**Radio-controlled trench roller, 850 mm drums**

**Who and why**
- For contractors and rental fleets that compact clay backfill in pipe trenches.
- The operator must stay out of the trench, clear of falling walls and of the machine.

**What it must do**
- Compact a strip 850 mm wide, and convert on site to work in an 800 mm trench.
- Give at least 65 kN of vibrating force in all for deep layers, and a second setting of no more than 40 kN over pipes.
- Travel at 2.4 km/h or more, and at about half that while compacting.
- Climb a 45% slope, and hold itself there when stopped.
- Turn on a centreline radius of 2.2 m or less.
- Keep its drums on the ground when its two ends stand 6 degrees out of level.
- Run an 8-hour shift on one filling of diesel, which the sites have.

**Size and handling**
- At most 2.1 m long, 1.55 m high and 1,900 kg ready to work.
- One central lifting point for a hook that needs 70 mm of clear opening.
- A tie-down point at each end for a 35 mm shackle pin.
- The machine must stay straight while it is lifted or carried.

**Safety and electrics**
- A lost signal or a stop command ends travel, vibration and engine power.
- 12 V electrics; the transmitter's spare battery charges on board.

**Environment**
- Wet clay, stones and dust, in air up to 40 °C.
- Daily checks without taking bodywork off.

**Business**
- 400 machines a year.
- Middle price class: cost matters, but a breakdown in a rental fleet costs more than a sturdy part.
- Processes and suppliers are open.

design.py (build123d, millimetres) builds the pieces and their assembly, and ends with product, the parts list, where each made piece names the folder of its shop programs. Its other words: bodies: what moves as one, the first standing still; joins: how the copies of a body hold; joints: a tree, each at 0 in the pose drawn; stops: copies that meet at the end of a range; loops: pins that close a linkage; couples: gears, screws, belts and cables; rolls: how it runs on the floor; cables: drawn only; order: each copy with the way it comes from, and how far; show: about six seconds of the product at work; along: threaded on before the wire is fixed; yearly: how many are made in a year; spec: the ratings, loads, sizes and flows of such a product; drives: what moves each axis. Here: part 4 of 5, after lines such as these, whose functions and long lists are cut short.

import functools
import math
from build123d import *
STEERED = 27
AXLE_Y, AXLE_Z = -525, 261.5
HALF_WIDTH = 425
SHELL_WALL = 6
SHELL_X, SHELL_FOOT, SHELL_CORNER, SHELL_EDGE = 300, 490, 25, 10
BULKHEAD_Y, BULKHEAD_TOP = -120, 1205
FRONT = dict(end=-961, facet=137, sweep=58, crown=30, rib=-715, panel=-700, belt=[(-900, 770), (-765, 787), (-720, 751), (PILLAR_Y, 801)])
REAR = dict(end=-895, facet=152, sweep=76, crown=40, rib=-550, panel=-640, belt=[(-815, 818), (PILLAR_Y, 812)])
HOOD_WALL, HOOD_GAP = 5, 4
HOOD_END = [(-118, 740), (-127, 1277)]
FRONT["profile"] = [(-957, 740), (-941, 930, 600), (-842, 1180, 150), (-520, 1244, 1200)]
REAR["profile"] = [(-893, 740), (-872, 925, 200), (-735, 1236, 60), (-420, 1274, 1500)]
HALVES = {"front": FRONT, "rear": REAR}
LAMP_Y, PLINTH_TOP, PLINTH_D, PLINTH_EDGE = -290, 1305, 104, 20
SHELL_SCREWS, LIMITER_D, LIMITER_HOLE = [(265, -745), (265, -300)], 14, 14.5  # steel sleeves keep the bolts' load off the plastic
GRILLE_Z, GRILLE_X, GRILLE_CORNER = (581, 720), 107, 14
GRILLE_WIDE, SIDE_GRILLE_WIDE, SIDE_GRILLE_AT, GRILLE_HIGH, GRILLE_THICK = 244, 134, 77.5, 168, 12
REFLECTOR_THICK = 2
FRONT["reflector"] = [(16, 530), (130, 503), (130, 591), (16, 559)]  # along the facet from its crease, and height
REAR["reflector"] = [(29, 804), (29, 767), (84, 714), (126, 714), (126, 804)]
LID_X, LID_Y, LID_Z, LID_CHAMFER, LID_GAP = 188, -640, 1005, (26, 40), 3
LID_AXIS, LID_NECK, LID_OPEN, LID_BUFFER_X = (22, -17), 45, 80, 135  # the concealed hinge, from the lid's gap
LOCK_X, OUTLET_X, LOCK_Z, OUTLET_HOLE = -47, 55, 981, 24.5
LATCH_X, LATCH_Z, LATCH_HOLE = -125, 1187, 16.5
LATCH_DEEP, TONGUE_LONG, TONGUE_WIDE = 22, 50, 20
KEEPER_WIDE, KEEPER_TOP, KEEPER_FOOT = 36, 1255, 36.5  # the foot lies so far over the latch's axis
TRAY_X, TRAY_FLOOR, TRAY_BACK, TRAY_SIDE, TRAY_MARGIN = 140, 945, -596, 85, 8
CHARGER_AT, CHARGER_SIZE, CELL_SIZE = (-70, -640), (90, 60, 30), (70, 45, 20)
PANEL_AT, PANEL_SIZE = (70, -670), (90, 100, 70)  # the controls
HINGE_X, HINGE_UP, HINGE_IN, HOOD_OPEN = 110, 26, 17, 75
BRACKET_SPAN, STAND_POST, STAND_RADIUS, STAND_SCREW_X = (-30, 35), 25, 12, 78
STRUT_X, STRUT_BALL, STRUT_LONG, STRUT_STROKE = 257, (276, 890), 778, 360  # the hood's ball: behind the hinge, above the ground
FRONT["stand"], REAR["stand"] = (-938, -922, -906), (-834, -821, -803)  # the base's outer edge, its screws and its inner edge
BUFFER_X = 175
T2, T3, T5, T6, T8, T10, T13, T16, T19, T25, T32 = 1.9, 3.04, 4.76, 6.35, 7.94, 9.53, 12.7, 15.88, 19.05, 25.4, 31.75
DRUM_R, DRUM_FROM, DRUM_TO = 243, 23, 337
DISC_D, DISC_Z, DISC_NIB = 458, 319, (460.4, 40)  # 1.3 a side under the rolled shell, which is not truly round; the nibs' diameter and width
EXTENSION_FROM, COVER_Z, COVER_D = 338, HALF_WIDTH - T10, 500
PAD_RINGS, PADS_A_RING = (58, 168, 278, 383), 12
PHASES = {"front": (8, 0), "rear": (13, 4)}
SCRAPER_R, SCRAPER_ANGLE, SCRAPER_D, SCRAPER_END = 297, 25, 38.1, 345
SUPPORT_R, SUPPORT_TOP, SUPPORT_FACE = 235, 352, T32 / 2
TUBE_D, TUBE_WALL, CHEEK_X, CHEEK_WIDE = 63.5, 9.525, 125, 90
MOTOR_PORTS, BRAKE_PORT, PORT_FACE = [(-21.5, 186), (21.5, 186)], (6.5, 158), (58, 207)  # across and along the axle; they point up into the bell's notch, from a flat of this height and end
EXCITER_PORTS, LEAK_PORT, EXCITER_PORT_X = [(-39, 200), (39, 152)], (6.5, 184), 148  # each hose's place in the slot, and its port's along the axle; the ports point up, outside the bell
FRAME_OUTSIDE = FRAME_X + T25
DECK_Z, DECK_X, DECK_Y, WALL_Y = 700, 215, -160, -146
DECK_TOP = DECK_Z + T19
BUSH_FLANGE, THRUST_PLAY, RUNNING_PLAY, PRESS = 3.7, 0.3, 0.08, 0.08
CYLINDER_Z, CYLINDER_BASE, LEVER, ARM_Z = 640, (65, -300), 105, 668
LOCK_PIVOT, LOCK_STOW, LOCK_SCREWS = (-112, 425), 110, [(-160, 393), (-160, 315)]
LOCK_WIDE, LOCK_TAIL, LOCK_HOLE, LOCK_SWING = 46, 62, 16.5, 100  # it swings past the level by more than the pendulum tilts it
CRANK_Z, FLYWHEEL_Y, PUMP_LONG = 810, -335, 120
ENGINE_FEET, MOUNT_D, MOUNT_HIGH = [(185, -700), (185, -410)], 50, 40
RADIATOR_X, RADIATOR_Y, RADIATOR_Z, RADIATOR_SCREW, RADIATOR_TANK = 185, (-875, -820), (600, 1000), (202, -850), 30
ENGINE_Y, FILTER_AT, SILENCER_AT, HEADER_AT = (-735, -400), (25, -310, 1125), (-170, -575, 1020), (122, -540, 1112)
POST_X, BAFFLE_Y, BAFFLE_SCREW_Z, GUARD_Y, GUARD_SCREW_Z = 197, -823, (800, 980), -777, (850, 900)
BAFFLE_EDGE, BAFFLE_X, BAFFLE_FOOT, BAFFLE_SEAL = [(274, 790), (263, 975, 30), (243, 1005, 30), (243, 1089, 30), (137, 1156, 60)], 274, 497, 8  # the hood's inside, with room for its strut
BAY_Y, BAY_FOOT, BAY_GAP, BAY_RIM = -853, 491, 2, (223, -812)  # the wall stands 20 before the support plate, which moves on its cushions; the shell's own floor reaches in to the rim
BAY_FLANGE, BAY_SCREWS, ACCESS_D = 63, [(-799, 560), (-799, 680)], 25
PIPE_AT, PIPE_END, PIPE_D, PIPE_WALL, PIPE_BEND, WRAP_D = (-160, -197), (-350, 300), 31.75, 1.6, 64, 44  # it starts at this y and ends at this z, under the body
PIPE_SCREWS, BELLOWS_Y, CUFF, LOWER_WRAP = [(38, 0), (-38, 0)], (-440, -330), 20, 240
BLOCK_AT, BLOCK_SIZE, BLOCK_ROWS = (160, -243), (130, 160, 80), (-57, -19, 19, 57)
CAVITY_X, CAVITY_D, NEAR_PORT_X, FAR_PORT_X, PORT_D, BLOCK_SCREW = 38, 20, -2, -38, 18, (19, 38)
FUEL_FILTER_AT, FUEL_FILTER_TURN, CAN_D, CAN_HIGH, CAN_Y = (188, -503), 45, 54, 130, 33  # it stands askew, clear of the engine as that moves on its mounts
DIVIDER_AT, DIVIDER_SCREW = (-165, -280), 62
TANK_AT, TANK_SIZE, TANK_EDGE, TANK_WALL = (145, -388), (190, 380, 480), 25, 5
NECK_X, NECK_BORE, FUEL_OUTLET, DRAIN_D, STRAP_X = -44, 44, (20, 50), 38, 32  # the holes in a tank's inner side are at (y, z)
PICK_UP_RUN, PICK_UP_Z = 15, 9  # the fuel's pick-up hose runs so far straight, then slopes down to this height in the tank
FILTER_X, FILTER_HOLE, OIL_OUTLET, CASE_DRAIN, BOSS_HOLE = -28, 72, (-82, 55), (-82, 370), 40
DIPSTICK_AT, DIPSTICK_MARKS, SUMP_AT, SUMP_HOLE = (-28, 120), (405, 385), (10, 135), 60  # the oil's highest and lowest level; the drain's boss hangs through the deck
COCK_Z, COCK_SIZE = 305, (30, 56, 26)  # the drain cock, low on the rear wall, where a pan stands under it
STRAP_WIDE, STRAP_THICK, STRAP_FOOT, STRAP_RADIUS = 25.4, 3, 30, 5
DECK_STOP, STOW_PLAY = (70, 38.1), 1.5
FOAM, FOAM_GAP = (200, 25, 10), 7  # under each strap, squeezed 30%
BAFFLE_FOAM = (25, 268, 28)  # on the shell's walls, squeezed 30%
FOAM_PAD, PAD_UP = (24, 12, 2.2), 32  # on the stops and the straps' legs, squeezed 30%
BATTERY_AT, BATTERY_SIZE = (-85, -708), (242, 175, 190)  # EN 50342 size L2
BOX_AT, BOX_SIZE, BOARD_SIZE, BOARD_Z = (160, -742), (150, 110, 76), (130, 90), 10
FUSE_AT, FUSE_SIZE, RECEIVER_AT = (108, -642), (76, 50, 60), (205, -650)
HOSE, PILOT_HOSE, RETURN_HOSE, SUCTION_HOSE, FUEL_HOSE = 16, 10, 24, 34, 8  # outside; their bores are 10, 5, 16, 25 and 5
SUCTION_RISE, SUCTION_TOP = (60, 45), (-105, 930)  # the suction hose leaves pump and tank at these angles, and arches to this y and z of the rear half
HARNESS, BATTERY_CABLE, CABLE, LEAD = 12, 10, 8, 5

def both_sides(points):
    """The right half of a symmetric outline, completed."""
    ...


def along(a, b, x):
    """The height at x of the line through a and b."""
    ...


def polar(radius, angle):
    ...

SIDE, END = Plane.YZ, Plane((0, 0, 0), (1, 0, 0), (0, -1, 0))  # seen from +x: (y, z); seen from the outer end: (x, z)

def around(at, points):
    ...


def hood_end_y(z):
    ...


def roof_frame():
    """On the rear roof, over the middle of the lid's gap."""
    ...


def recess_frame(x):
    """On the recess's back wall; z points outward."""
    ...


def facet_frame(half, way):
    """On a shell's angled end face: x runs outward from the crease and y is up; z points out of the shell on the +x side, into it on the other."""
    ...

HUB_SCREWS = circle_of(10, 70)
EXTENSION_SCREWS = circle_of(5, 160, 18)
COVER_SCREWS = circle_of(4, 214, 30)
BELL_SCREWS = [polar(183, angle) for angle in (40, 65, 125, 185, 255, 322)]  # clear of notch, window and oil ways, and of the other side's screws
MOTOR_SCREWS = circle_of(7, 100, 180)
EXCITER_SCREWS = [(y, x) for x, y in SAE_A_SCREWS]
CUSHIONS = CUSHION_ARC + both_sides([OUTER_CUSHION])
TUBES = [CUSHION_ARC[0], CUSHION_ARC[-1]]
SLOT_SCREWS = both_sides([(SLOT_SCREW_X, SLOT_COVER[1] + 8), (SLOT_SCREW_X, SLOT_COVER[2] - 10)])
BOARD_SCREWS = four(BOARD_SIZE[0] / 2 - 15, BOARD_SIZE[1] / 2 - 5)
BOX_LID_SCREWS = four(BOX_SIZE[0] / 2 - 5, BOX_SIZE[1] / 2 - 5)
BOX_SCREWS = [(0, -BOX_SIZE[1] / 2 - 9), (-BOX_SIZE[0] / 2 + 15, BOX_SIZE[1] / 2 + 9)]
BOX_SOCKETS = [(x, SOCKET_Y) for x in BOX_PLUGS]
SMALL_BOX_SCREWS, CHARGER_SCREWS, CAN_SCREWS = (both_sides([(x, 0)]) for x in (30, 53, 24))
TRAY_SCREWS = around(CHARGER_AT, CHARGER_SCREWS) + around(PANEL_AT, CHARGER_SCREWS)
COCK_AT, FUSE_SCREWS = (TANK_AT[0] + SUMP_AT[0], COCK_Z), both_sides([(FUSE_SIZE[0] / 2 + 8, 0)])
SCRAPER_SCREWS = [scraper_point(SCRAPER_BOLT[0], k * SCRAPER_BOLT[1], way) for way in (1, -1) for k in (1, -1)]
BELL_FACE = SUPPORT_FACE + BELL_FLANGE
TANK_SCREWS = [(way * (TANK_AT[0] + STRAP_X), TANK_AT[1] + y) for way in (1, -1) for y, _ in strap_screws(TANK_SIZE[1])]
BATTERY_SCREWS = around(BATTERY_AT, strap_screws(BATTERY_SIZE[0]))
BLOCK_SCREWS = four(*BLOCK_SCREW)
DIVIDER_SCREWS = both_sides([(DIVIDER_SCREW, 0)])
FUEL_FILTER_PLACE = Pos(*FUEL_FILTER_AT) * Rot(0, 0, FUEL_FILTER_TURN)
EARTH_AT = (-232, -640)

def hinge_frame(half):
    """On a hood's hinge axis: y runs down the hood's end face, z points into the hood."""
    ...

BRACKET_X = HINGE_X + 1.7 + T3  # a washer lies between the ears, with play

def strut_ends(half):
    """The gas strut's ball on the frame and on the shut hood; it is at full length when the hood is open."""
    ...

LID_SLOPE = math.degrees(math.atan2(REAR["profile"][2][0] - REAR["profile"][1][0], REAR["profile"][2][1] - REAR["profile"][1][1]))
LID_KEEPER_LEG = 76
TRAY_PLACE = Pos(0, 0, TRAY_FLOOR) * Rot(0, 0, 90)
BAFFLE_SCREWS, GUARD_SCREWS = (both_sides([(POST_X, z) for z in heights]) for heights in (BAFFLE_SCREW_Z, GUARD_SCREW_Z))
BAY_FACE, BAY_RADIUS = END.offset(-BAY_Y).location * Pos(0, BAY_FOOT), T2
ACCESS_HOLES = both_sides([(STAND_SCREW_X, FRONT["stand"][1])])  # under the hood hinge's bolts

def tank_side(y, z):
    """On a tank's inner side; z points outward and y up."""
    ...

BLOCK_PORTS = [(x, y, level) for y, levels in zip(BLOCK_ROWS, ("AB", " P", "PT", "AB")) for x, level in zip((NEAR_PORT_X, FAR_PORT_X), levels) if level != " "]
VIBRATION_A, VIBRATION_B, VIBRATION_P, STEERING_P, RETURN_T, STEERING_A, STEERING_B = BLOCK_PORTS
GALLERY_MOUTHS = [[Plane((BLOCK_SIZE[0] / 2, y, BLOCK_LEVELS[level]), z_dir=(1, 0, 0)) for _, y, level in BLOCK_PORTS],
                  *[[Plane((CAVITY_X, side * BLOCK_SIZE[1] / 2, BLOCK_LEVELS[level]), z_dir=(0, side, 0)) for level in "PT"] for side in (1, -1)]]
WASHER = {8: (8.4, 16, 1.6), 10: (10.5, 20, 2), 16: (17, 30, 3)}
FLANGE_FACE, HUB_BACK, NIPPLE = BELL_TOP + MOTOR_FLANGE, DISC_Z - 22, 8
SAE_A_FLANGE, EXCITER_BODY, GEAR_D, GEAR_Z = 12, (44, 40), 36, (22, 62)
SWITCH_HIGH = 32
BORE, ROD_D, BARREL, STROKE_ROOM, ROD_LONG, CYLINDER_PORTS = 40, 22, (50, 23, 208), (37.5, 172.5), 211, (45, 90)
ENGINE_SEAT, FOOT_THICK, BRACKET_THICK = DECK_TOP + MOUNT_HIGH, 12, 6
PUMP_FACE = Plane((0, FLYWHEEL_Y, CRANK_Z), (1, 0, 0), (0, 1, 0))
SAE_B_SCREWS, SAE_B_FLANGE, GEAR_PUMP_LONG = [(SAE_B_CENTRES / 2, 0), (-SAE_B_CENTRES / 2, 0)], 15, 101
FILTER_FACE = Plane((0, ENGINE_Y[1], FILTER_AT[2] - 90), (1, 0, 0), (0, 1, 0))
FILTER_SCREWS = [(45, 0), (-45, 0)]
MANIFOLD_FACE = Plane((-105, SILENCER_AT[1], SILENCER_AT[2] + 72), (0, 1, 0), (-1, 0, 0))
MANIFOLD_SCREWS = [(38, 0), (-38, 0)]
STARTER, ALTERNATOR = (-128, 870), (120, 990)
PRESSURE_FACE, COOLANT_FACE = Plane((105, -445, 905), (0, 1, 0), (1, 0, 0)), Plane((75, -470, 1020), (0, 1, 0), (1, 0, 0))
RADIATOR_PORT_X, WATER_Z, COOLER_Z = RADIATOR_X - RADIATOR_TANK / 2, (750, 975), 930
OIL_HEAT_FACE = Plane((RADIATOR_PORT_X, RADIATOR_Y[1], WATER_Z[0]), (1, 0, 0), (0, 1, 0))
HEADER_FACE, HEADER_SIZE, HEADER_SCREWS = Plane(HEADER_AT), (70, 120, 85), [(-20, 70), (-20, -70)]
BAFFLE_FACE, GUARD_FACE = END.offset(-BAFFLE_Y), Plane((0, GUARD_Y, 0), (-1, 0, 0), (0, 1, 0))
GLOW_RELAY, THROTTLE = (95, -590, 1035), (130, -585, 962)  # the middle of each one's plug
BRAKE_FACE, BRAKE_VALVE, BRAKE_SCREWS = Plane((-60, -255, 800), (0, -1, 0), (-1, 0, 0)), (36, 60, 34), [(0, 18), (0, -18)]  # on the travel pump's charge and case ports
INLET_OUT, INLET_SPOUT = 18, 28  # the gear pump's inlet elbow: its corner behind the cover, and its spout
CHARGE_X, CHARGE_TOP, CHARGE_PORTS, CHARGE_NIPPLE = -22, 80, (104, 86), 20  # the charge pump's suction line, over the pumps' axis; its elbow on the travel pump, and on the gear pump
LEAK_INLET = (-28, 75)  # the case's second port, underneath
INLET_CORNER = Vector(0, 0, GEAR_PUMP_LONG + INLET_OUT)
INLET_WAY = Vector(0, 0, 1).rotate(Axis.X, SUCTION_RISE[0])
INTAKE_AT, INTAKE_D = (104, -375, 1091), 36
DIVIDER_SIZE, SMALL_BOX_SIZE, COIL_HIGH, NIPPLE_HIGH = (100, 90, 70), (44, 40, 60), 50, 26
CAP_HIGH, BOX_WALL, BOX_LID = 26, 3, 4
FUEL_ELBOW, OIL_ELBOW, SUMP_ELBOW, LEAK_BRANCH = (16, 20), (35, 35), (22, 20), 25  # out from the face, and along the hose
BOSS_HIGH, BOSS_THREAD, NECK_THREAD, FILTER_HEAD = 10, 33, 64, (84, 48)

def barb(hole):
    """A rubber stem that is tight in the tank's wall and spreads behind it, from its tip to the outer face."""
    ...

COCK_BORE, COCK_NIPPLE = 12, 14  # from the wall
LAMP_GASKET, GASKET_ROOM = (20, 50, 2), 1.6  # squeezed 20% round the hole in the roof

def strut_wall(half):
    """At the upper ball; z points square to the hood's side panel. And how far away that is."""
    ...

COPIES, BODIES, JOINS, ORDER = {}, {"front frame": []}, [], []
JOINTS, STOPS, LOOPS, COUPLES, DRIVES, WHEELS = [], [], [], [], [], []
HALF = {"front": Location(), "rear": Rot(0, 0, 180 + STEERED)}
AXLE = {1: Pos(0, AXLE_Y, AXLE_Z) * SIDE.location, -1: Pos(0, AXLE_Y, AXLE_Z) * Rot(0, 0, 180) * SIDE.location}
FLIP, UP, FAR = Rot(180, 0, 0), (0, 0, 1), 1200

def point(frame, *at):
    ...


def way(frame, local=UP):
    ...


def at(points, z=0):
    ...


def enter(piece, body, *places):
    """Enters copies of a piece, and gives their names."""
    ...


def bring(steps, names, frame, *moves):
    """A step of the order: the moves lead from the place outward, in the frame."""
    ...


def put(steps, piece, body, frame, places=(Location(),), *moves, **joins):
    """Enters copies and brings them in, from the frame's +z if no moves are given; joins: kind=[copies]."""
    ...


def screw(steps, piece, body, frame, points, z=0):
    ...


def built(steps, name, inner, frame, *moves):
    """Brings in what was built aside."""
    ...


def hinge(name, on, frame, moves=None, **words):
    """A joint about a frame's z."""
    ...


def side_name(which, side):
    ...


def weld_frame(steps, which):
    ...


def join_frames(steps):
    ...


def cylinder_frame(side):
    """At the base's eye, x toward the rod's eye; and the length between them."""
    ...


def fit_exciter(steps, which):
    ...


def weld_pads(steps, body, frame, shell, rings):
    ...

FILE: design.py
def fit_drum(steps, which, side):
    body, drum, axle = f"{which} frame", f"{which} {side_name(which, side)} drum", HALF[which] * AXLE[side]
    frame, first_pad = axle * Rot(0, 0, PHASES[which][side < 0]), len(COPIES.get("Pad", []))
    put(steps, "Motor support", body, axle)
    screw(steps, "Cap screw M16x45", body, axle, BELL_SCREWS, BELL_FACE)
    motor = enter("Wheel motor", body, axle) + enter("Wheel motor hub", drum, frame)
    bring(steps, motor, axle, (0, 0, 300))
    screw(steps, "Cap screw M12x35", body, axle, MOTOR_SCREWS, FLANGE_FACE)
    aside = []
    shell = put(aside, "Drum shell", drum, frame, [Pos(0, 0, DRUM_FROM)])
    put(aside, "Drum disc", drum, frame, [Pos(0, 0, DISC_Z)], weld=shell)
    weld_pads(aside, drum, frame, shell, PAD_RINGS[:-1])
    built(steps, drum, aside, frame)
    screw(steps, "Bolt M16x40", drum, frame, HUB_SCREWS, DISC_Z + T19)
    aside = []
    shell = put(aside, "Extension shell", drum, frame, [Pos(0, 0, EXTENSION_FROM)])
    put(aside, "Extension flange", drum, frame, [Pos(0, 0, DISC_Z + T19)], (0, 0, -200), weld=shell)
    put(aside, "Cover ring", drum, frame, [Pos(0, 0, COVER_Z - T16)], weld=shell)
    weld_pads(aside, drum, frame, shell, PAD_RINGS[-1:])
    built(steps, f"{drum} extension", aside, frame)
    screw(steps, "Bolt M16x30", drum, frame, EXTENSION_SCREWS, DISC_Z + T19 + T13)
    put(steps, "End cover", drum, frame, [Pos(0, 0, COVER_Z)])
    screw(steps, "Countersunk screw M12x25", drum, frame, COVER_SCREWS, HALF_WIDTH)
    hinge(drum, body, HALF[which] * AXLE[1 if which == "front" else -1])
    if which == "front":
        WHEELS.append([drum, *[f"Pad-{k + 1}" for k in range(first_pad, len(COPIES["Pad"]))]])
    # 315 cm3 at 160 and 210 bar; the four motors share the travel pump's 36 L/min in parallel
    DRIVES.append({"joint": drum, "by": motor, "rated": 720, "peak": 950, "speed": 164, "brake": True})


def fit_drum_unit(order, which):
    body, middle, steps = f"{which} frame", HALF[which] * AXLE[1], []
    plate = put(steps, "Support plate", body, middle, [Pos(0, 0, -SUPPORT_FACE)])
    put(steps, "Slot lining", body, middle, [Pos(0, 0, -SUPPORT_FACE)], glue=plate)
    tubes = put(steps, "Cross tube", body, middle, at(TUBES), weld=plate)
    for side in (1, -1):
        put(steps, "Cushion beam", body, HALF[which] * AXLE[side], [Pos(0, 0, CHEEK_X)], weld=tubes)
    fit_exciter(steps, which)
    for side in (1, -1):
        axle, aside = HALF[which] * AXLE[side], []
        cover = put(aside, "Slot cover", body, axle, [Pos(0, 0, SUPPORT_FACE)])
        put(aside, "Slot sponge", body, axle, [Location()], (0, 0, -50), glue=cover)
        built(steps, f"{which} {side_name(which, side)} slot cover", aside, axle, (0, 0, 200))
    screw(steps, "Button screw M6x45", body, middle, SLOT_SCREWS, SUPPORT_FACE + T3)
    screw(steps, "Lock nut M6", body, HALF[which] * AXLE[-1], SLOT_SCREWS, SUPPORT_FACE + T3)
    for side in (1, -1):
        axle = HALF[which] * AXLE[side]
        fit_drum(steps, which, side)
        screw(steps, "Rubber cushion", body, axle, CUSHIONS, CHEEK_X + T13)
        for k, angle in enumerate((SCRAPER_ANGLE, 180 - SCRAPER_ANGLE)):
            frame, aside = axle * Rot(0, 0, angle) * Pos(SCRAPER_R, 0, 0), []
            flange = put(aside, "Scraper flange", body, frame, [Pos(0, 0, SUPPORT_FACE)])
            bar = put(aside, "Scraper bar", body, frame, [Pos(0, 0, SUPPORT_FACE + T13)], weld=flange)
            put(aside, "Scraper comb", body, frame, [Plane((-SCRAPER_D / 2, T8 / 2, 0), UP, (0, -1, 0)).location], (-100, 0, 0), weld=bar)
            built(steps, f"{which} {side_name(which, side)} scraper {k + 1}", aside, frame, (300, 0, 0))
    screw(steps, "Bolt M12x75", body, middle, SCRAPER_SCREWS, SUPPORT_FACE + T13)
    screw(steps, "Lock nut M12", body, HALF[which] * AXLE[-1], SCRAPER_SCREWS, SUPPORT_FACE + T13)
    built(order, f"{which} drum unit", steps, HALF[which], (0, 0, -700))
    for side in (1, -1):
        screw(order, "Bolt M12x40", body, HALF[which] * AXLE[side], CUSHIONS, FRAME_OUTSIDE)


def fit_joint_lock(steps):
    for which, side in (("front", 1), ("rear", -1)):
        face = HALF[which] * SIDE.offset(side * (FRAME_OUTSIDE + T13 / 2)).location
        put(steps, "Lock lug", f"{which} frame", face, [Pos(0, 0, -T13 / 2)], (0, 0, side * 150))
        put(steps, "Cap screw M12x35", f"{which} frame", face, [Pos(y, z, side * T13 / 2) * Rot(90 - 90 * side, 0, 0) for y, z in LOCK_SCREWS], (0, 0, side * 110))
    last, thick = len(COPIES["Cap screw M12x35"]), WASHER[16][2]
    outside = face * Pos(*LOCK_PIVOT, -1.5 * T13 - thick) * Rot(0, 180, 0)
    put(steps, "Washer M16", "rear frame", outside, [Pos(0, 0, -T13 - thick)], (0, 0, 150))
    bar = put(steps, "Lock bar", "joint lock", outside, [Pos(0, 0, -T13)], (0, 0, 150))
    screw(steps, "Bolt M16x50", "rear frame", outside, [(0, 0)], THRUST_PLAY)
    screw(steps, "Lock nut M16", "rear frame", outside * Rot(0, 180, 0), [(0, 0)], 2 * T13 + thick)
    screw(steps, "Lock pin", "lock pin", outside, [(0, -LOCK_STOW)])
    JOINTS.append({"name": "lock pin", "type": "slide", "on": "rear frame", "moves": "lock pin", "at": point(outside, 0, -LOCK_STOW, 0), "axis": way(outside), "range": [0, 50], "loose": True})
    hinge("joint lock", "rear frame", outside, range=[-LOCK_SWING, 0], after={"steer": -STEERED}, holds_by="hand")
    STOPS.extend({"joint": "joint lock", "at": angle, "between": [*bar, f"Cap screw M12x35-{last - k}"]} for k, angle in enumerate((0, -LOCK_SWING)))


def fit_engine_bay(steps):
    body, deck, aside = "front frame", Pos(0, 0, DECK_TOP), []
    screw(steps, "Engine mount", body, deck, both_sides(ENGINE_FEET))
    put(steps, "Fuel filter", body, deck * FUEL_FILTER_PLACE)
    screw(steps, "Cap screw M6x16", body, deck * FUEL_FILTER_PLACE, CAN_SCREWS, BRACKET_THICK)
    put(aside, "Engine", body, Location())
    for piece, face, screws, points, flange in (("Travel pump", PUMP_FACE, "Cap screw M12x35", SAE_B_SCREWS, SAE_B_FLANGE), ("Gear pump", PUMP_FACE.offset(PUMP_LONG), "Cap screw M10x25", EXCITER_SCREWS, SAE_A_FLANGE)):
        put(aside, piece, body, face.location)
        screw(aside, screws, body, face.location, points, flange)
    put(aside, "Brake valve", body, BRAKE_FACE.location, [Location()], (0, 0, 100))
    screw(aside, "Cap screw M6x45", body, BRAKE_FACE.location, BRAKE_SCREWS, BRAKE_VALVE[2])
    put(aside, "Header tank", body, HEADER_FACE.location)
    screw(aside, "Cap screw M6x16", body, HEADER_FACE.location, HEADER_SCREWS, BRACKET_THICK)
    screw(aside, "Pressure switch", body, PRESSURE_FACE.location, [(0, 0)])
    screw(aside, "Temperature switch", body, COOLANT_FACE.location, [(0, 0)])
    built(steps, "engine and pumps", aside, Location())
    screw(steps, "Cap screw M10x25", body, Location(), both_sides(ENGINE_FEET), ENGINE_SEAT + FOOT_THICK)
    put(steps, "Flow divider", body, deck * Pos(*DIVIDER_AT))
    screw(steps, "Cap screw M8x20", body, deck * Pos(*DIVIDER_AT), DIVIDER_SCREWS, BRACKET_THICK)
    frame, aside, high = deck * Pos(*BLOCK_AT), [], BLOCK_SIZE[2]
    put(aside, "Valve block", body, frame)
    for mouths in GALLERY_MOUTHS:
        put(aside, "Gallery plug", body, frame, [mouth.location for mouth in mouths], tuple(mouths[0].z_dir * 50))
    screw(aside, "Hose nipple", body, frame, [port[:2] for port in BLOCK_PORTS], high)
    for piece, y in zip(("Vibration valve", "Relief valve", "Relief valve", "Steering valve"), BLOCK_ROWS):
        put(aside, piece, body, frame, [Pos(CAVITY_X, y, high)], (0, 0, 250))
    built(steps, "valve block", aside, frame)
    screw(steps, "Cap screw M6x90", body, frame, BLOCK_SCREWS, high)
    put(steps, "Bay floor", body, BAY_FACE, [Location()], (0, 0, 300))
    for side in (1, -1):
        screw(steps, "Cap screw M6x16", body, Plane((side * FRAME_OUTSIDE, 0, 0), (0, side, 0), (side, 0, 0)).location, [(side * y, z) for y, z in BAY_SCREWS], T2)
    aside = []
    put(aside, "Radiator", body, Location())
    screw(aside, "Oil temperature switch", body, OIL_HEAT_FACE.location, [(0, 0)])
    built(steps, "radiator", aside, Location(), (0, -29, 0), (0, 0, FAR))
    screw(steps, "Cap screw M8x20", body, deck, both_sides([RADIATOR_SCREW]), BRACKET_THICK)
    put(steps, "Fan guard", body, Location(), [GUARD_FACE.location * Pos(0, CRANK_Z)])
    screw(steps, "Cap screw M6x16", body, GUARD_FACE.location, GUARD_SCREWS, T2)
    put(steps, "Air filter", body, Location())
    screw(steps, "Cap screw M8x20", body, FILTER_FACE.location, FILTER_SCREWS, BRACKET_THICK)
    fit_exhaust(steps)


def fit_exhaust(steps):
    """Silencer, bellows and pipe are welded into one, which goes down through the deck."""
    body, foot, aside = "front frame", Pos(*PIPE_AT, DECK_TOP), []
    pipe = put(aside, "Tail pipe", body, Location())
    put(aside, "Pipe flange", body, foot, [Location()], (0, 0, -500), weld=pipe)
    bellows = put(aside, "Exhaust bellows", body, Plane((PIPE_AT[0], BELLOWS_Y[0], SILENCER_AT[2]), z_dir=(0, 1, 0)).location, [Location()], (0, 0, -60), weld=pipe)
    put(aside, "Silencer", body, Location(), [Location()], (0, -60, 0), weld=bellows)
    for piece, place in (("Pipe wrap", Location()), ("Lower pipe wrap", Pos(*PIPE_AT, DECK_Z - LOWER_WRAP))):
        wrap = enter(piece, body, place)
        aside.append({"put": wrap, "in_place": "wound"})
        JOINS.append([*wrap, *pipe, "linked"])
    built(steps, "exhaust", aside, Location())
    screw(steps, "Cap screw M8x20", body, foot, PIPE_SCREWS, T5)
    screw(steps, "Cap screw M8x20", body, MANIFOLD_FACE.location, MANIFOLD_SCREWS, BRACKET_THICK)


def fit_baffle(steps):
    """It goes in after the shell, between the foam strips on its walls."""
    body, frame, aside = "front frame", BAFFLE_FACE.location, []
    baffle = put(aside, "Air baffle", body, frame)
    put(aside, "Baffle seal", body, frame, [Location()], (0, 400, 0), glue=baffle)
    built(steps, "baffle", aside, Location())
    screw(steps, "Cap screw M6x16", body, frame, BAFFLE_SCREWS, T2)


def fit_strap(steps, piece, frame, span, high, name):
    aside = []
    strap = put(aside, piece, "rear frame", frame)
    put(aside, "Foam strip", "rear frame", frame, [Pos(0, 0, high + FOAM_GAP)], (0, 0, -100), glue=strap)
    for leg in (frame, frame * Rot(0, 0, 180)):
        put(aside, "Foam pad", "rear frame", leg, [SIDE.offset(span / 2 + STOW_PLAY).location * Pos(0, high - 2 * PAD_UP)], (-50, 0, 0), glue=strap)
    built(steps, name, aside, frame)


def tank_frame(side):
    """The oil tank stands on the +x side, the fuel tank turned round on the other."""
    return HALF["rear"] * Pos(side * TANK_AT[0], TANK_AT[1], DECK_TOP) * Rot(0, 0, 90 - 90 * side)


def oil_elbow_frame(place, turn):
    """On a boss of the oil tank; the elbow's nipple points along y."""
    return tank_frame(1) * tank_side(*place).location * Pos(0, 0, BOSS_HIGH) * Rot(0, 0, turn)


OIL_ELBOWS = {"Oil outlet": oil_elbow_frame(OIL_OUTLET, 90 - SUCTION_RISE[1]), "Case drain inlet": oil_elbow_frame(CASE_DRAIN, 180)}
FUEL_ELBOW_FRAME = tank_frame(-1) * tank_side(*FUEL_OUTLET).location
SUMP_FRAME, DIPSTICK_FRAME = tank_frame(1) * Pos(*SUMP_AT, -BOSS_HIGH) * Rot(0, 180, 0), tank_frame(1) * Pos(*DIPSTICK_AT, TANK_SIZE[2] + BOSS_HIGH)
COCK_FACE = HALF["rear"] * END.offset(T25 - WALL_Y).location * Pos(*COCK_AT)


def fit_tanks(steps):
    body, oil, fuel = "rear frame", [], []
    tank, top = put(oil, "Oil tank", body, tank_frame(1)), tank_frame(1) * Pos(FILTER_X, 0, TANK_SIZE[2])
    put(oil, "Filter neck", body, top, weld=tank)
    fittings = {**OIL_ELBOWS, "Sump elbow": SUMP_FRAME, "Dipstick": DIPSTICK_FRAME}
    for frame in fittings.values():
        put(oil, "Tank boss", body, frame, [Pos(0, 0, -BOSS_HIGH)], weld=tank)
    for piece, frame in fittings.items():
        put(oil, piece, body, frame)
    put(oil, "Return filter cap", body, top, [Pos(0, 0, BOSS_HIGH)])
    tank = put(fuel, "Tank", body, tank_frame(-1))
    put(fuel, "Fuel cap", body, tank_frame(-1), [Pos(NECK_X, 0, TANK_SIZE[2])], press=tank)
    put(fuel, "Fuel outlet", body, FUEL_ELBOW_FRAME, press=tank)
    for side, name, aside in ((1, "oil tank", oil), (-1, "fuel tank", fuel)):
        built(steps, name, aside, tank_frame(side))
        fit_strap(steps, "Tank strap", tank_frame(side) * Pos(STRAP_X, 0, 0) * Rot(0, 0, 90), *TANK_SIZE[1:], f"{name} strap")

def fit_tank_bay(steps):
    body, deck = "rear frame", HALF["rear"] * Pos(0, 0, DECK_TOP)
    for k, stop in enumerate(COPIES["Deck stop"]):
        put(steps, "Foam pad", body, stop, [END.offset(-T6 / 2).location * Pos(0, PAD_UP)], (0, 50, 0), glue=[f"Deck stop-{k + 1}"])
    fit_tanks(steps)
    put(steps, "Battery", body, deck * Pos(*BATTERY_AT))
    fit_strap(steps, "Battery strap", deck * Pos(*BATTERY_AT), *BATTERY_SIZE[::2], "battery strap")
    screw(steps, "Cap screw M8x16", body, deck, TANK_SCREWS + BATTERY_SCREWS, STRAP_THICK)
    screw(steps, "Washer M8", body, deck, [EARTH_AT])
    screw(steps, "Cap screw M8x16", body, deck, [EARTH_AT], WASHER[8][2])
    frame, aside, lid, high = deck * Pos(*BOX_AT), [], [], BOX_SIZE[2]
    put(aside, "Controller case", body, frame)
    put(aside, "Controller board", body, frame, [Pos(0, 0, BOARD_Z)])
    screw(aside, "Pan head screw M3x6", body, frame, BOARD_SCREWS, BOARD_Z + 1.6)
    put(lid, "Controller lid", body, frame, [Pos(0, 0, high)])
    for piece, place in zip(("Supply socket", "Harness socket", "Receiver socket"), BOX_SOCKETS):
        screw(lid, piece, body, frame, [place], high + BOX_LID)
    built(aside, "controller lid", lid, frame)
    screw(aside, "Cap screw M4x12", body, frame, BOX_LID_SCREWS, high + BOX_LID)
    built(steps, "controller", aside, frame)
    screw(steps, "Cap screw M6x16", body, frame, BOX_SCREWS, BRACKET_THICK)
    for piece, place, screws in (("Fuse box", FUSE_AT, FUSE_SCREWS), ("Radio receiver", RECEIVER_AT, SMALL_BOX_SCREWS)):
        put(steps, piece, body, deck * Pos(*place))
        screw(steps, "Cap screw M6x16", body, deck * Pos(*place), screws, BRACKET_THICK)


def fit_latch(steps, name, on, frame, wall, tongue):
    """A quarter-turn latch; the frame's x points to its keeper."""
    unit = enter("Latch housing", on, frame) + enter("Latch insert", name, frame)
    bring(steps, unit, frame, (0, 0, 60))
    put(steps, "Thin nut M16x1.5", on, frame * FLIP, [Pos(0, 0, wall)], (0, 0, 40))
    put(steps, tongue, name, frame * FLIP, [Pos(0, 0, LATCH_DEEP)], (0, 0, 40))
    put(steps, "Button screw M5x10", name, frame * FLIP, [Pos(0, 0, LATCH_DEEP + T3)], (0, 0, 40))
    hinge(name, on, frame, range=[0, 90], holds_by=unit)


def fit_shell(order, which):
    body, frame, half, steps = f"{which} frame", HALF[which], HALVES[which], []
    shell = put(steps, f"{which.title()} shell", body, frame)
    behind, middle = -SHELL_WALL - GRILLE_THICK, sum(GRILLE_Z) / 2
    if half is FRONT:
        put(steps, "Middle grille", body, END.offset(-half["end"]).location, [Pos(0, middle, behind)], (0, 0, -100), glue=shell)
    for side in (1, -1):
        facet = frame * facet_frame(half, side).location
        put(steps, f"{which.title()} reflector", body, facet, [Pos(0, 0, min(side, 0) * REFLECTOR_THICK)], (0, 0, side * 100), glue=shell)
        if half is FRONT:
            put(steps, "Side grille", body, facet * Pos(SIDE_GRILLE_AT, middle) * Rot(0, 90 - 90 * side, 0), [Pos(0, 0, behind)], (0, 0, -100), glue=shell)
            wall = Plane((side * (SHELL_X - SHELL_WALL), BAFFLE_Y - T2 / 2, BAFFLE_FOOT + BAFFLE_FOAM[1] / 2), (0, side, 0), (side, 0, 0))
            put(steps, "Baffle foam", body, wall.location, [Location()], (0, 0, -100), glue=shell)
    buffers = put(steps, "Edge buffer", body, frame, at(both_sides([(BUFFER_X, BULKHEAD_Y)]), BULKHEAD_TOP), (0, 0, 50), glue=shell)
    fit_latch(steps, f"{which} latch", body, frame * Plane((LATCH_X, BULKHEAD_Y, LATCH_Z), UP, (0, 1, 0)).location, SHELL_WALL, "Latch hook")
    built(order, f"{which} shell", steps, frame)
    put(order, "Compression sleeve", body, frame, at(both_sides(SHELL_SCREWS), SHELL_FOOT))
    put(order, "Washer M10", body, frame, at(both_sides(SHELL_SCREWS), SHELL_FOOT + SHELL_WALL))
    put(order, "Bolt M10x20", body, frame, at(both_sides(SHELL_SCREWS), SHELL_FOOT + SHELL_WALL + WASHER[10][2]))
    if half is FRONT:
        fit_baffle(order)
    return buffers[0]


def lid_keeper_frame():
    """One leg of the keeper lies on the lid; the other hangs just behind the lock's tongue, across its way as the lid swings out and up."""
    lock, (y, z, _) = recess_frame(LOCK_X), REAR["profile"][1]
    inside = Plane((0, y, z), (1, 0, 0), (0, *polar(1, -LID_SLOPE))).offset(HOOD_WALL)
    corner = Vector(Axis(lock.from_local_coords((0, 0, -LATCH_DEEP - T3 - 0.5)), lock.y_dir).intersect(inside))
    return Plane(corner - lock.y_dir * LID_KEEPER_LEG, lock.y_dir, -lock.z_dir).location


def fit_compartment(steps, hood):
    body, frame, aside = "rear hood", HALF["rear"], []
    top = frame * Pos(0, LAMP_Y, PLINTH_TOP)
    gasket = enter("Beacon gasket", body, top * Pos(0, 0, GASKET_ROOM - LAMP_GASKET[2]))
    bring(steps, [enter(piece, body, top)[0] for piece in ("Beacon base", "Beacon lens", "Beacon cap")] + gasket, top, (0, 0, 100))
    screw(steps, "Beacon nut", body, top * FLIP, [(0, 0)], HOOD_WALL)
    axis = frame * roof_frame().location * Pos(0, *LID_AXIS)
    unit = enter("Hinge leaf", body, axis) + enter("Hinge neck", "lid", axis)
    bring(steps, unit, axis, (0, 0, -200))
    JOINS.append([unit[0], *hood, "glue"])
    tray, floor = [], frame * Pos(0, 0, TRAY_FLOOR + T2)
    put(tray, "Tray", body, frame, [TRAY_PLACE], glue=hood)
    bring(tray, [enter(piece, body, floor * Pos(*CHARGER_AT))[0] for piece in ("Charger", "Spare battery")], floor, (0, 0, 50), (0, -250, 300))
    put(tray, "Control panel", body, floor, [Pos(*PANEL_AT)], (0, 0, 50), (0, -250, 300))
    screw(tray, "Cap screw M6x16", body, floor, TRAY_SCREWS, BRACKET_THICK)
    put(tray, "Lock nut M6", body, floor, [Pos(x, y, -T2) * FLIP for x, y in TRAY_SCREWS], (0, 0, -110))
    built(steps, "tray", tray, frame, (0, 0, -500))
    fit_latch(steps, "lid lock", body, frame * recess_frame(LOCK_X).location * Rot(0, 0, 90), HOOD_WALL + T2, "Latch tongue")
    face = frame * recess_frame(OUTLET_X).location
    put(steps, "Outlet", body, face, [Location()], (0, 0, 100))
    put(steps, "Outlet nut", body, face * FLIP, [Pos(0, 0, HOOD_WALL + T2)], (0, 0, 60))
    sill, (y0, z0, _), (y1, z1, _) = LID_Z - LID_GAP, *REAR["profile"][1:3]
    buffers = put(steps, "Lid buffer", body, frame, at(both_sides([(LID_BUFFER_X, along((z0, y0), (z1, y1), sill) + 3.4)]), sill), (0, 0, 50), glue=hood)
    lid = put(aside, "Lid", "lid", frame, glue=unit[1:])
    put(aside, "Lid keeper", "lid", frame * lid_keeper_frame(), [Location()], (0, 0, 100), glue=lid)
    built(steps, "lid", aside, frame, (0, 1.6, 32), (0, -150, 200))
    hinge("lid", body, axis * Rot(0, -90, 0), range=[0, LID_OPEN], after={"lid lock": 90}, holds_by=unit)
    STOPS.extend([{"joint": "lid", "at": 0, "between": [*lid, buffers[0]]}, {"joint": "lid", "at": LID_OPEN, "between": unit[::-1]}])


def fit_strut(order, which, hood):
    (lower, upper), half, fixed = strut_ends(HALVES[which]), HALF[which], f"{which} frame"
    frame, long, piston, tube = half * Plane(lower, upper - lower, (1, 0, 0)).location, (upper - lower).length, f"{which} strut rod", f"{which} strut tube"
    pair = enter("Strut rod", piston, frame) + enter("Strut tube", tube, frame * Pos(long, 0, 0))
    plate = enter("Strut plate", f"{which} hood", half * strut_wall(HALVES[which])[0].location)
    bring(order, enter("Strut stud", fixed, frame) + pair + plate, half, (9.5, 0, 0), (0, -350, 125), (0, 0, 600))
    JOINS.append([*plate, *hood, "glue"])
    return pair, frame, long


def fit_hood(order, which, buffer):
    body, fixed, frame, half, steps, aside = f"{which} hood", f"{which} frame", HALF[which], HALVES[which], [], []
    hood = put(steps, f"{which.title()} hood", body, frame)
    down = Vector(0, *HOOD_END[0]) - Vector(0, *HOOD_END[1])
    keeper = Plane((LATCH_X, hood_end_y(KEEPER_TOP) - HOOD_WALL, KEEPER_TOP), down, (0, down.Z, -down.Y))
    put(steps, "Hood keeper", body, frame * keeper.location, [Location()], (100, 0, 100), glue=hood)
    if half is REAR:
        fit_compartment(steps, hood)
    axis = frame * hinge_frame(half).location
    ends = [axis * Rot(0, 90, 0), axis * Rot(0, -90, 0)]
    put(aside, f"{which.title()} hinge stand", fixed, frame, [Pos(0, 0, DECK_TOP)])
    for end in ends:
        screw(aside, "Washer M8", fixed, end, [(0, 0)], HINGE_X)
    put(aside, "Hood bracket", body, axis, [Pos(0, 0, -HINGE_IN)], (0, 0, -100), glue=hood)
    for end in ends:
        screw(aside, "Bolt M8x25", fixed, end, [(0, 0)], BRACKET_X + 0.1)  # the lock nut leaves the hinge its play
        put(aside, "Lock nut M8", fixed, end * Pos(0, 0, HINGE_X - T10) * FLIP, [Location()], (0, 0, 40))
    built(steps, f"{which} hinge", aside, axis, (0, 0, 200))
    strut, line, long = fit_strut(order, which, hood)
    built(order, body, steps, frame, (0, 0, 700))
    for piece, z in (("Washer M8", DECK_Z), ("Bolt M8x30", DECK_Z - WASHER[8][2])):
        put(order, piece, fixed, frame, [Pos(x, y, z) * FLIP for x, y in both_sides([(STAND_SCREW_X, half["stand"][1])])], (0, 0, -250), (0, -300, 0))
    hinge(body, fixed, ends[0], range=[0, HOOD_OPEN], holds_by=strut)
    piston, tube = f"{which} strut rod", f"{which} strut tube"
    hinge(piston, fixed, line, range=[-20, 20])
    JOINTS.append({"name": tube, "type": "slide", "on": piston, "moves": tube, "at": point(line, 0, 0, 0), "axis": way(line, (1, 0, 0)),
                   "range": [round(STRUT_LONG - less - long, 2) for less in (STRUT_STROKE, -0.01)]})
    LOOPS.append({"between": [tube, body], "at": point(line, long, 0, 0), "axis": way(line)})
    STOPS.extend([{"joint": body, "at": 0, "between": [*hood, buffer]}, {"joint": body, "at": HOOD_OPEN, "between": strut[::-1]}])


weld_frame(ORDER, "front")
join_frames(ORDER)
put(ORDER, "Drain cock", "rear frame", COCK_FACE, [Location()], (0, 0, 100), (0, -300, 0))
screw(ORDER, "Cap screw M6x16", "rear frame", COCK_FACE, CAN_SCREWS, BRACKET_THICK)
for end in HALVES:
    fit_drum_unit(ORDER, end)
fit_joint_lock(ORDER)
fit_engine_bay(ORDER)
fit_tank_bay(ORDER)
for end in HALVES:
    fit_hood(ORDER, end, fit_shell(ORDER, end))
put(ORDER, "Blanking plug", "front frame", Location(), at(ACCESS_HOLES, BAY_FOOT), (0, 0, -50), press=["Bay floor-1"])


# ---- The ways of hoses and cables
# Their end fittings and Y-pieces, the sleeve over the joint and the clamps every 250 are not drawn

CABLES, BEND = [], 3.1  # bend radius in diameters
SLOT_V, LANE_X, RISER_X, WELL_RISER = 170, 104, 31, 74
THICK_X, THIN_X, CLAMP_Y, BOW = 13, 32, (-160, -290), 80  # the bundle's columns, its clamps on the two halves, and how far it arches between them
NIPPLE_Z, PUMP_TOP, GEAR_PUMP_TOP = DECK_TOP + BLOCK_SIZE[2] + NIPPLE_HIGH, CRANK_Z + 65, CRANK_Z + EXCITER_BODY[1]


def on(body, *corners):
    """Corners of a cable's way that one body carries, in its half's frame."""
    return [(body, Vector(*point(HALF[body.split()[0]], *corner))) for corner in corners]


def front(*corners):
    return on("front frame", *corners)


def rear(*corners):
    return on("rear frame", *corners)


def off_elbow(frame, size, *lengths):
    """Corners on the line of a tank elbow's nipple, so far from its mouth."""
    return [("rear frame", Vector(*point(frame, 0, size[1] + long, size[0]))) for long in lengths]


def mark(body, place, heading):
    return [body, [round(v, 2) for v in place], [round(v, 4) for v in heading]]


def hang(d, *runs):
    """A hose that hangs free. Each run is a place on its way, and a corner that it heads for there."""
    CABLES.append({"d": d, "finish": "black rubber", "through": [mark(body, place, (ahead - place).normalized()) for (body, place), (_, ahead) in runs]})


def lay(d, corners, finish="black rubber"):
    """A cable along straight runs with round bends; over the yoke it hangs free, in an arch through that corner."""
    ways = [(b[1] - a[1]).normalized() for a, b in zip(corners, corners[1:])]
    through = [mark(*corners[0], ways[0])]
    for (body, corner), before, after in zip(corners[1:], ways, ways[1:]):
        turn = math.radians(before.get_angle(after))
        if body == "yoke":
            through.append(mark(body, corner, (0, 1, 0)))
        elif turn > 0.01:
            inward, radius, count = (after - before * before.dot(after)).normalized(), BEND * d, math.ceil(turn / 0.55)
            start = corner - before * radius * math.tan(turn / 2)
            for angle in (turn * k / count for k in range(count + 1)):
                place = start + before * radius * math.sin(angle) + inward * radius * (1 - math.cos(angle))
                if math.dist(place, through[-1][1]) > 3 and (place - corners[-1][1]).length > 3:
                    through.append(mark(body, place, before * math.cos(angle) + inward * math.sin(angle)))
    CABLES.append({"d": d, "finish": finish, "through": [*through, mark(*corners[-1], ways[-1])]})


def over_joint(x, z):
    """Through the lifting eye's arch, across the steering axis, where steering changes a line's length least; the arch is its slack, and is higher on the inside of the bend."""
    return [*front((x, CLAMP_Y[0], z)), ("yoke", Vector(x, 0, z + BOW - x / 2)), *rear((-x, CLAMP_Y[1], z))]


def from_motor(side, u, z):
    """Up from a motor's port, through the bell's notch and into the support plate's slot."""
    return [(side * z, AXLE_Y + u, AXLE_Z + PORT_FACE[0] + NIPPLE), (side * z, AXLE_Y + u, AXLE_Z + SLOT_V), (0, AXLE_Y + u, AXLE_Z + SLOT_V)]


def from_exciter(u, z):
    """Up from a port of the exciter's motor, round the bell, and through its notch into the slot."""
    corners = [(EXCITER_PORT_X, EXCITER_BODY[0] + NIPPLE), (EXCITER_PORT_X, SLOT_V - 35), (EXCITER_PORT_X - 35, SLOT_V), (u, SLOT_V)]
    return [*[(z, AXLE_Y + x, AXLE_Z + y) for x, y in corners], (0, AXLE_Y + u, AXLE_Z + SLOT_V)]


def under_engine(corners, side, z, *rest):
    """Out of the slot over its cover, and along under the sump."""
    y = corners[-1][1]
    return front(*corners, (0, y, z), (side * LANE_X, y, z), (side * LANE_X, -400, z), *rest)


def between_tanks(corners, side, z, top=RISER_X):
    """Down between the tanks, and into the slot over its cover."""
    y = corners[-1][1]
    return rear(*corners, (0, y, AXLE_Z + 278), (side * RISER_X, y, AXLE_Z + 314), (side * RISER_X, y, DECK_Z), (side * top, y, z))[::-1]


def nipple(port, z):
    """Up from one of the valve block's ports."""
    x, y = around(BLOCK_AT, [port[:2]])[0]
    return front((x, y, NIPPLE_Z), (x, y, z))


def lay_drive_hoses():
    travel_a, travel_b, brake = from_motor(-1, *MOTOR_PORTS[0]), from_motor(1, *MOTOR_PORTS[1]), from_motor(-1, -BRAKE_PORT[0], BRAKE_PORT[1])
    exciter_a, exciter_b, leak = (from_exciter(*port) for port in (*EXCITER_PORTS, LEAK_PORT))
    (x, y), top = DIVIDER_AT, DECK_TOP + DIVIDER_SIZE[2]
    # travel: pump, divider, the two motors of each drum in parallel, pump; each line branches in the support plate's slot
    for end in HALVES:
        for side, port in zip((1, -1), MOTOR_PORTS):
            lay(HOSE, on(f"{end} frame", *from_motor(side, *port), (0, AXLE_Y + port[0], AXLE_Z + SLOT_V + BEND * HOSE)))
        # the brake line branches there too; on the exciter motor's side it first crosses over, clear of the leak hose
        (u, z), low = BRAKE_PORT, AXLE_Z + PORT_FACE[0] + NIPPLE
        lay(PILOT_HOSE, on(f"{end} frame", (z, AXLE_Y + u, low), (z, AXLE_Y + u, low + 14), (z, AXLE_Y - u, low + 59), *from_motor(1, -u, z)[1:], (0, AXLE_Y - u, AXLE_Z + SLOT_V + BEND * PILOT_HOSE)))
    lay(HOSE, front((-60, y - 20, 845), (x - 10, y - 20, 845), (x - 10, y - 20, top)))
    lay(HOSE, under_engine(travel_a, -1, 579, (-65, y - 20, 579), (-65, y - 20, 750), (x + DIVIDER_SIZE[0] / 2, y - 20, 750)))
    lay(HOSE, under_engine(travel_b, 1, 579, (30, -275, 579), (30, -275, CRANK_Z - 60)))
    lay(HOSE, front((x + 35, y + 15, top), (x + 35, y + 15, 925), (-THICK_X, -215, 925)) + over_joint(-THICK_X, 925) + between_tanks(travel_b, 1, 925))
    lay(HOSE, front((30, -255, PUMP_TOP), (30, -255, 925)) + over_joint(THICK_X, 925) + between_tanks(travel_a, -1, 925, THICK_X))
    # vibration: pump, valve, front exciter a to b, rear exciter a to b, valve; so both drums have the same amplitude
    lay(HOSE, front((28, -180, GEAR_PUMP_TOP), (28, -180, 900)) + nipple(VIBRATION_P, 900)[::-1])
    lay(HOSE, under_engine(exciter_a, 1, 562, (LANE_X, -330, 562), (WELL_RISER, -245, 562), (WELL_RISER, -245, 925)) + nipple(VIBRATION_A, 925)[::-1])
    lay(HOSE, under_engine(exciter_b, 1, 596, (WELL_RISER, -300, 596), (WELL_RISER, -300, 969)) + over_joint(THICK_X, 969) + between_tanks(exciter_a, -1, 969))
    lay(HOSE, nipple(VIBRATION_B, 947) + over_joint(THICK_X, 947) + between_tanks(exciter_b, -1, 947))
    # leak oil: each exciter motor's case drains to the tank, the front one through the travel pump's case; their shaft seals bear 2 bar at most
    port, tee = PUMP_FACE.from_local_coords((LEAK_INLET[0], 60 + NIPPLE, LEAK_INLET[1])), OIL_ELBOWS["Case drain inlet"]
    y = leak[-1][1]
    lay(PILOT_HOSE, front(*leak, (0, y, 585), (-LANE_X, y, 597), (-LANE_X, -400, 597), (port.X, -350, 597), (port.X, port.Y, 597), tuple(port)))
    branch = [("rear frame", Vector(*point(tee, -LEAK_BRANCH - out, 0, OIL_ELBOW[0]))) for out in (0, 38)]
    lay(PILOT_HOSE, branch + rear((RISER_X + 13, y, 1030), (RISER_X + 13, y, 830)) + between_tanks(leak, 1, 770))
    # brakes: the brake valve gives them the charge pump's 20 bar only while its coil is on
    outlet = BRAKE_FACE.from_local_coords((-BRAKE_VALVE[0] / 2, 0, BRAKE_VALVE[2] / 2))
    tee = lambda z: [tuple(outlet), (outlet.X, -205, outlet.Z), (outlet.X, -205, z)]
    lay(PILOT_HOSE, under_engine(brake, -1, 562, *tee(562)[::-1]))
    lay(PILOT_HOSE, front(*tee(945)) + over_joint(-THIN_X, 945) + between_tanks(brake, 1, 945))
    # steering: its own pump, valve; each base is fed, and linked to the other cylinder's rod side
    lay(PILOT_HOSE, front((28, -135, GEAR_PUMP_TOP), (28, -135, 882)) + nipple(STEERING_P, 882)[::-1])
    for side, outlet, z, y in ((-1, STEERING_B, 920, -360), (1, STEERING_A, 934, -380)):
        barrel, other = (f"{side_name('rear', s)} barrel" for s in (side, -side))
        port = lambda s, along, out, down=0: Vector(*point(cylinder_frame(s)[0], along, s * (BARREL[0] / 2 + NIPPLE + out), -down))
        base, head = CYLINDER_PORTS
        lay(PILOT_HOSE, nipple(outlet, z) + over_joint(THIN_X, z) + rear((-THIN_X, y, z), (-THIN_X, y, CYLINDER_Z), (side * 10, -318, CYLINDER_Z), (side * 9, -266, CYLINDER_Z)) + [(barrel, port(side, base, 0))])
        lay(PILOT_HOSE, [(barrel, port(side, base, 0)), (barrel, port(side, base, 15, 6 * side)), (other, port(-side, head, 15, 6 * side)), (other, port(-side, head, 0))])


def lay_supply_hoses():
    # oil: tank, gear pump, valve block, cooler, filter, tank. The suction hose arches over the steering axis, and is 45 longer than its ends ever lie apart
    cover, back, x = PUMP_FACE.offset(PUMP_LONG), RADIATOR_Y[1], RADIATOR_PORT_X
    inlet, (y, z) = [tuple(cover.from_local_coords(INLET_CORNER + INLET_WAY * out)) for out in (INLET_SPOUT, 2 * INLET_SPOUT)], SUCTION_TOP
    hang(SUCTION_HOSE, front(*inlet), rear((0, y, z), (0, 2 * y, z)), off_elbow(OIL_ELBOWS["Oil outlet"], OIL_ELBOW, 0, -OIL_ELBOW[1]))
    # the charge pump draws its 12 L/min from the same inlet
    ends = (cover.offset(CHARGE_PORTS[1] - CHARGE_NIPPLE), PUMP_FACE.offset(CHARGE_PORTS[0] + CHARGE_NIPPLE))
    lay(RETURN_HOSE, front(*[tuple(end.from_local_coords((CHARGE_X, -CHARGE_TOP))) for end in ends]))
    # the tank is emptied from its floor, through the cock
    down = [(COCK_AT[0], WALL_Y - T25 - COCK_BORE, z) for z in (DECK_TOP - BOSS_HIGH - SUMP_ELBOW[0], COCK_Z + COCK_SIZE[1] / 2 + COCK_NIPPLE)]
    lay(HOSE, off_elbow(SUMP_FRAME, SUMP_ELBOW, 0) + rear(*down))
    lay(RETURN_HOSE, nipple(RETURN_T, 968) + front((220, -350, 968), (200, -640, COOLER_Z), (x, -740, COOLER_Z), (x, back, COOLER_Z)))
    head = (TANK_AT[0] + FILTER_X - FILTER_HEAD[0] / 2, TANK_AT[1], DECK_TOP + TANK_SIZE[2] + BOSS_HIGH + 20)
    lay(RETURN_HOSE, front((-x, back, COOLER_Z), (-x, -740, COOLER_Z), (-195, -640, 925), (-195, -345, 925), (-THICK_X, -225, 974)) + over_joint(-THICK_X, 974) + rear((0, head[1], 974), (0, *head[1:]), head))
    # the travel pump's case has its own line to the tank, under the oil's level, past cooler and filter
    lay(HOSE, front((-15, -255, PUMP_TOP), (-15, -255, 947)) + over_joint(-THICK_X, 947) + off_elbow(OIL_ELBOWS["Case drain inlet"], OIL_ELBOW, 107, 0))
    # fuel and air
    can_z, cap_z = DECK_TOP + CAN_HIGH, DECK_TOP + TANK_SIZE[2] + CAP_HIGH / 2
    separator, fine = (point(FUEL_FILTER_PLACE, 0, side * CAN_Y, 0)[:2] for side in (1, -1))
    stem, drop = barb(DRAIN_D)[0][1], FUEL_OUTLET[1] - PICK_UP_Z
    lay(FUEL_HOSE, [("rear frame", Vector(*point(FUEL_ELBOW_FRAME, 0, -down, stem - run))) for down, run in ((0, 0), (0, PICK_UP_RUN), (drop, PICK_UP_RUN + drop))])
    lay(FUEL_HOSE, front((*fine, can_z), (*fine, can_z + 40), (150, fine[1], can_z + 40)))
    lay(FUEL_HOSE, front((*separator, can_z), (*separator, 890), (222, -400, 935), (215, -205, 946)) + over_joint(THIN_X, 946) + off_elbow(FUEL_ELBOW_FRAME, FUEL_ELBOW, 157, 0))
    lay(FUEL_HOSE, front((150, -480, 935), (180, -480, 935), (176, -420, 1003), (176, -225, 1003)) + over_joint(THIN_X, 1003)
        + rear((-THIN_X, TANK_AT[1], 1003), (-THIN_X, TANK_AT[1], cap_z + 6), (-NECK_X + 29 - TANK_AT[0], TANK_AT[1], cap_z + 6)))
    lay(INTAKE_D, front(INTAKE_AT, (INTAKE_AT[0], ENGINE_Y[1] - 25, INTAKE_AT[2])))
    # coolant: head, radiator, water pump; the head vents into the header tank, which fills the circuit at the pump
    (tank_x, tank_y, tank_z), (_, long, high) = HEADER_AT, HEADER_SIZE
    lay(26, front((60, ENGINE_Y[0] - 6, 1092), (x, back + 7, WATER_Z[1])))
    lay(26, front((-x, ENGINE_Y[0] - 27, WATER_Z[0]), (-x, back, WATER_Z[0])))
    lay(FUEL_HOSE, front((70, ENGINE_Y[0] + 15, 1120), (70, ENGINE_Y[0] + 15, tank_z + high - 35), (tank_x, -650, tank_z + high - 12), (tank_x, tank_y - long / 2, tank_z + high - 12)))
    lay(HOSE, front((tank_x + 22, tank_y - long / 2, tank_z + 14), (tank_x + 22, -640, tank_z + 14), (228, -690, 1040), (228, -745, 880), (110, -745, 880)))


def lay_front_wires():
    # the harness runs to the engine's plug; on its way it branches to the valves' and the pump's coils
    trunk, z, plug = 192, 989, (125, -500, 965)
    coil_x, low = BLOCK_AT[0] + CAVITY_X + 17.5, DECK_TOP + BLOCK_SIZE[2] + 38
    for y in (BLOCK_AT[1] + BLOCK_ROWS[0], BLOCK_AT[1] + BLOCK_ROWS[3]):
        for coil_z in (low, low + COIL_HIGH):
            lay(LEAD, front((trunk, -265, z), (coil_x + 22, y, z), (coil_x + 22, y, coil_z), (coil_x, y, coil_z)))
    pump_y, pump_z, brake = FLYWHEEL_Y + 45, CRANK_Z + 104, BRAKE_FACE.from_local_coords((0, BRAKE_VALVE[1] / 2 + COIL_HIGH, BRAKE_VALVE[2] / 2))
    lay(LEAD, front((trunk, -265, z), (trunk - 6, -325, z), (25, -325, z), (25, pump_y, 950), (25, pump_y, pump_z)))
    lay(LEAD, front((25, pump_y, pump_z), (25, pump_y, pump_z + 20), (-35, pump_y, pump_z + 20), (-35, pump_y, pump_z)))
    lay(LEAD, front((-55, pump_y, pump_z - 12), (brake.X, pump_y, pump_z - 12), (brake.X, brake.Y, pump_z - 12), tuple(brake)))
    # from the engine's plug to the three switches, the glow relay, the throttle and the starter's relay; the alternator and the glow relay hang on the starter's terminal
    socket, past = lambda face, out: tuple(face.offset(SWITCH_HIGH + out).origin), lambda at, way, out: tuple(Vector(*at) + Vector(*way) * out)
    lay(LEAD, front(plug, (160, -470, 965), socket(PRESSURE_FACE, 25), socket(PRESSURE_FACE, 0)))
    lay(LEAD, front(plug, (145, -490, 985), socket(COOLANT_FACE, 28), socket(COOLANT_FACE, 0)))
    lay(LEAD, front(plug, past(THROTTLE, (0, 1, 0), 30), THROTTLE))
    lay(LEAD, front(plug, past(GLOW_RELAY, (1, 0, 0), 30), GLOW_RELAY))
    lay(LEAD, front(plug, (165, -560, 965), (165, -660, 880), (150, -735, 790), socket(OIL_HEAT_FACE, 28), socket(OIL_HEAT_FACE, 0)))
    behind = lambda y, x: [(130, y, 975), (x, y, 975), (x, y, STARTER[1] + 36), (x, ENGINE_Y[1] + 10, STARTER[1] + 36)]
    lay(LEAD, front(plug, *behind(-370, -128)))
    lay(LEAD, front((ALTERNATOR[0] - 15, ENGINE_Y[0] + 105, ALTERNATOR[1] + 10), (ALTERNATOR[0] - 15, -420, ALTERNATOR[1] + 10), *behind(-360, -138)), "red rubber")
    lay(LEAD, front((GLOW_RELAY[0] - 10, GLOW_RELAY[1], GLOW_RELAY[2] - 15), (GLOW_RELAY[0] - 10, GLOW_RELAY[1], ALTERNATOR[1] + 10), (GLOW_RELAY[0] - 10, ENGINE_Y[0] + 105, ALTERNATOR[1] + 10)), "red rubber")
    return front((*plug[:2], 945), (*plug[:2], z), (trunk, -440, z), (trunk, -220, z)) + over_joint(THIN_X, z)
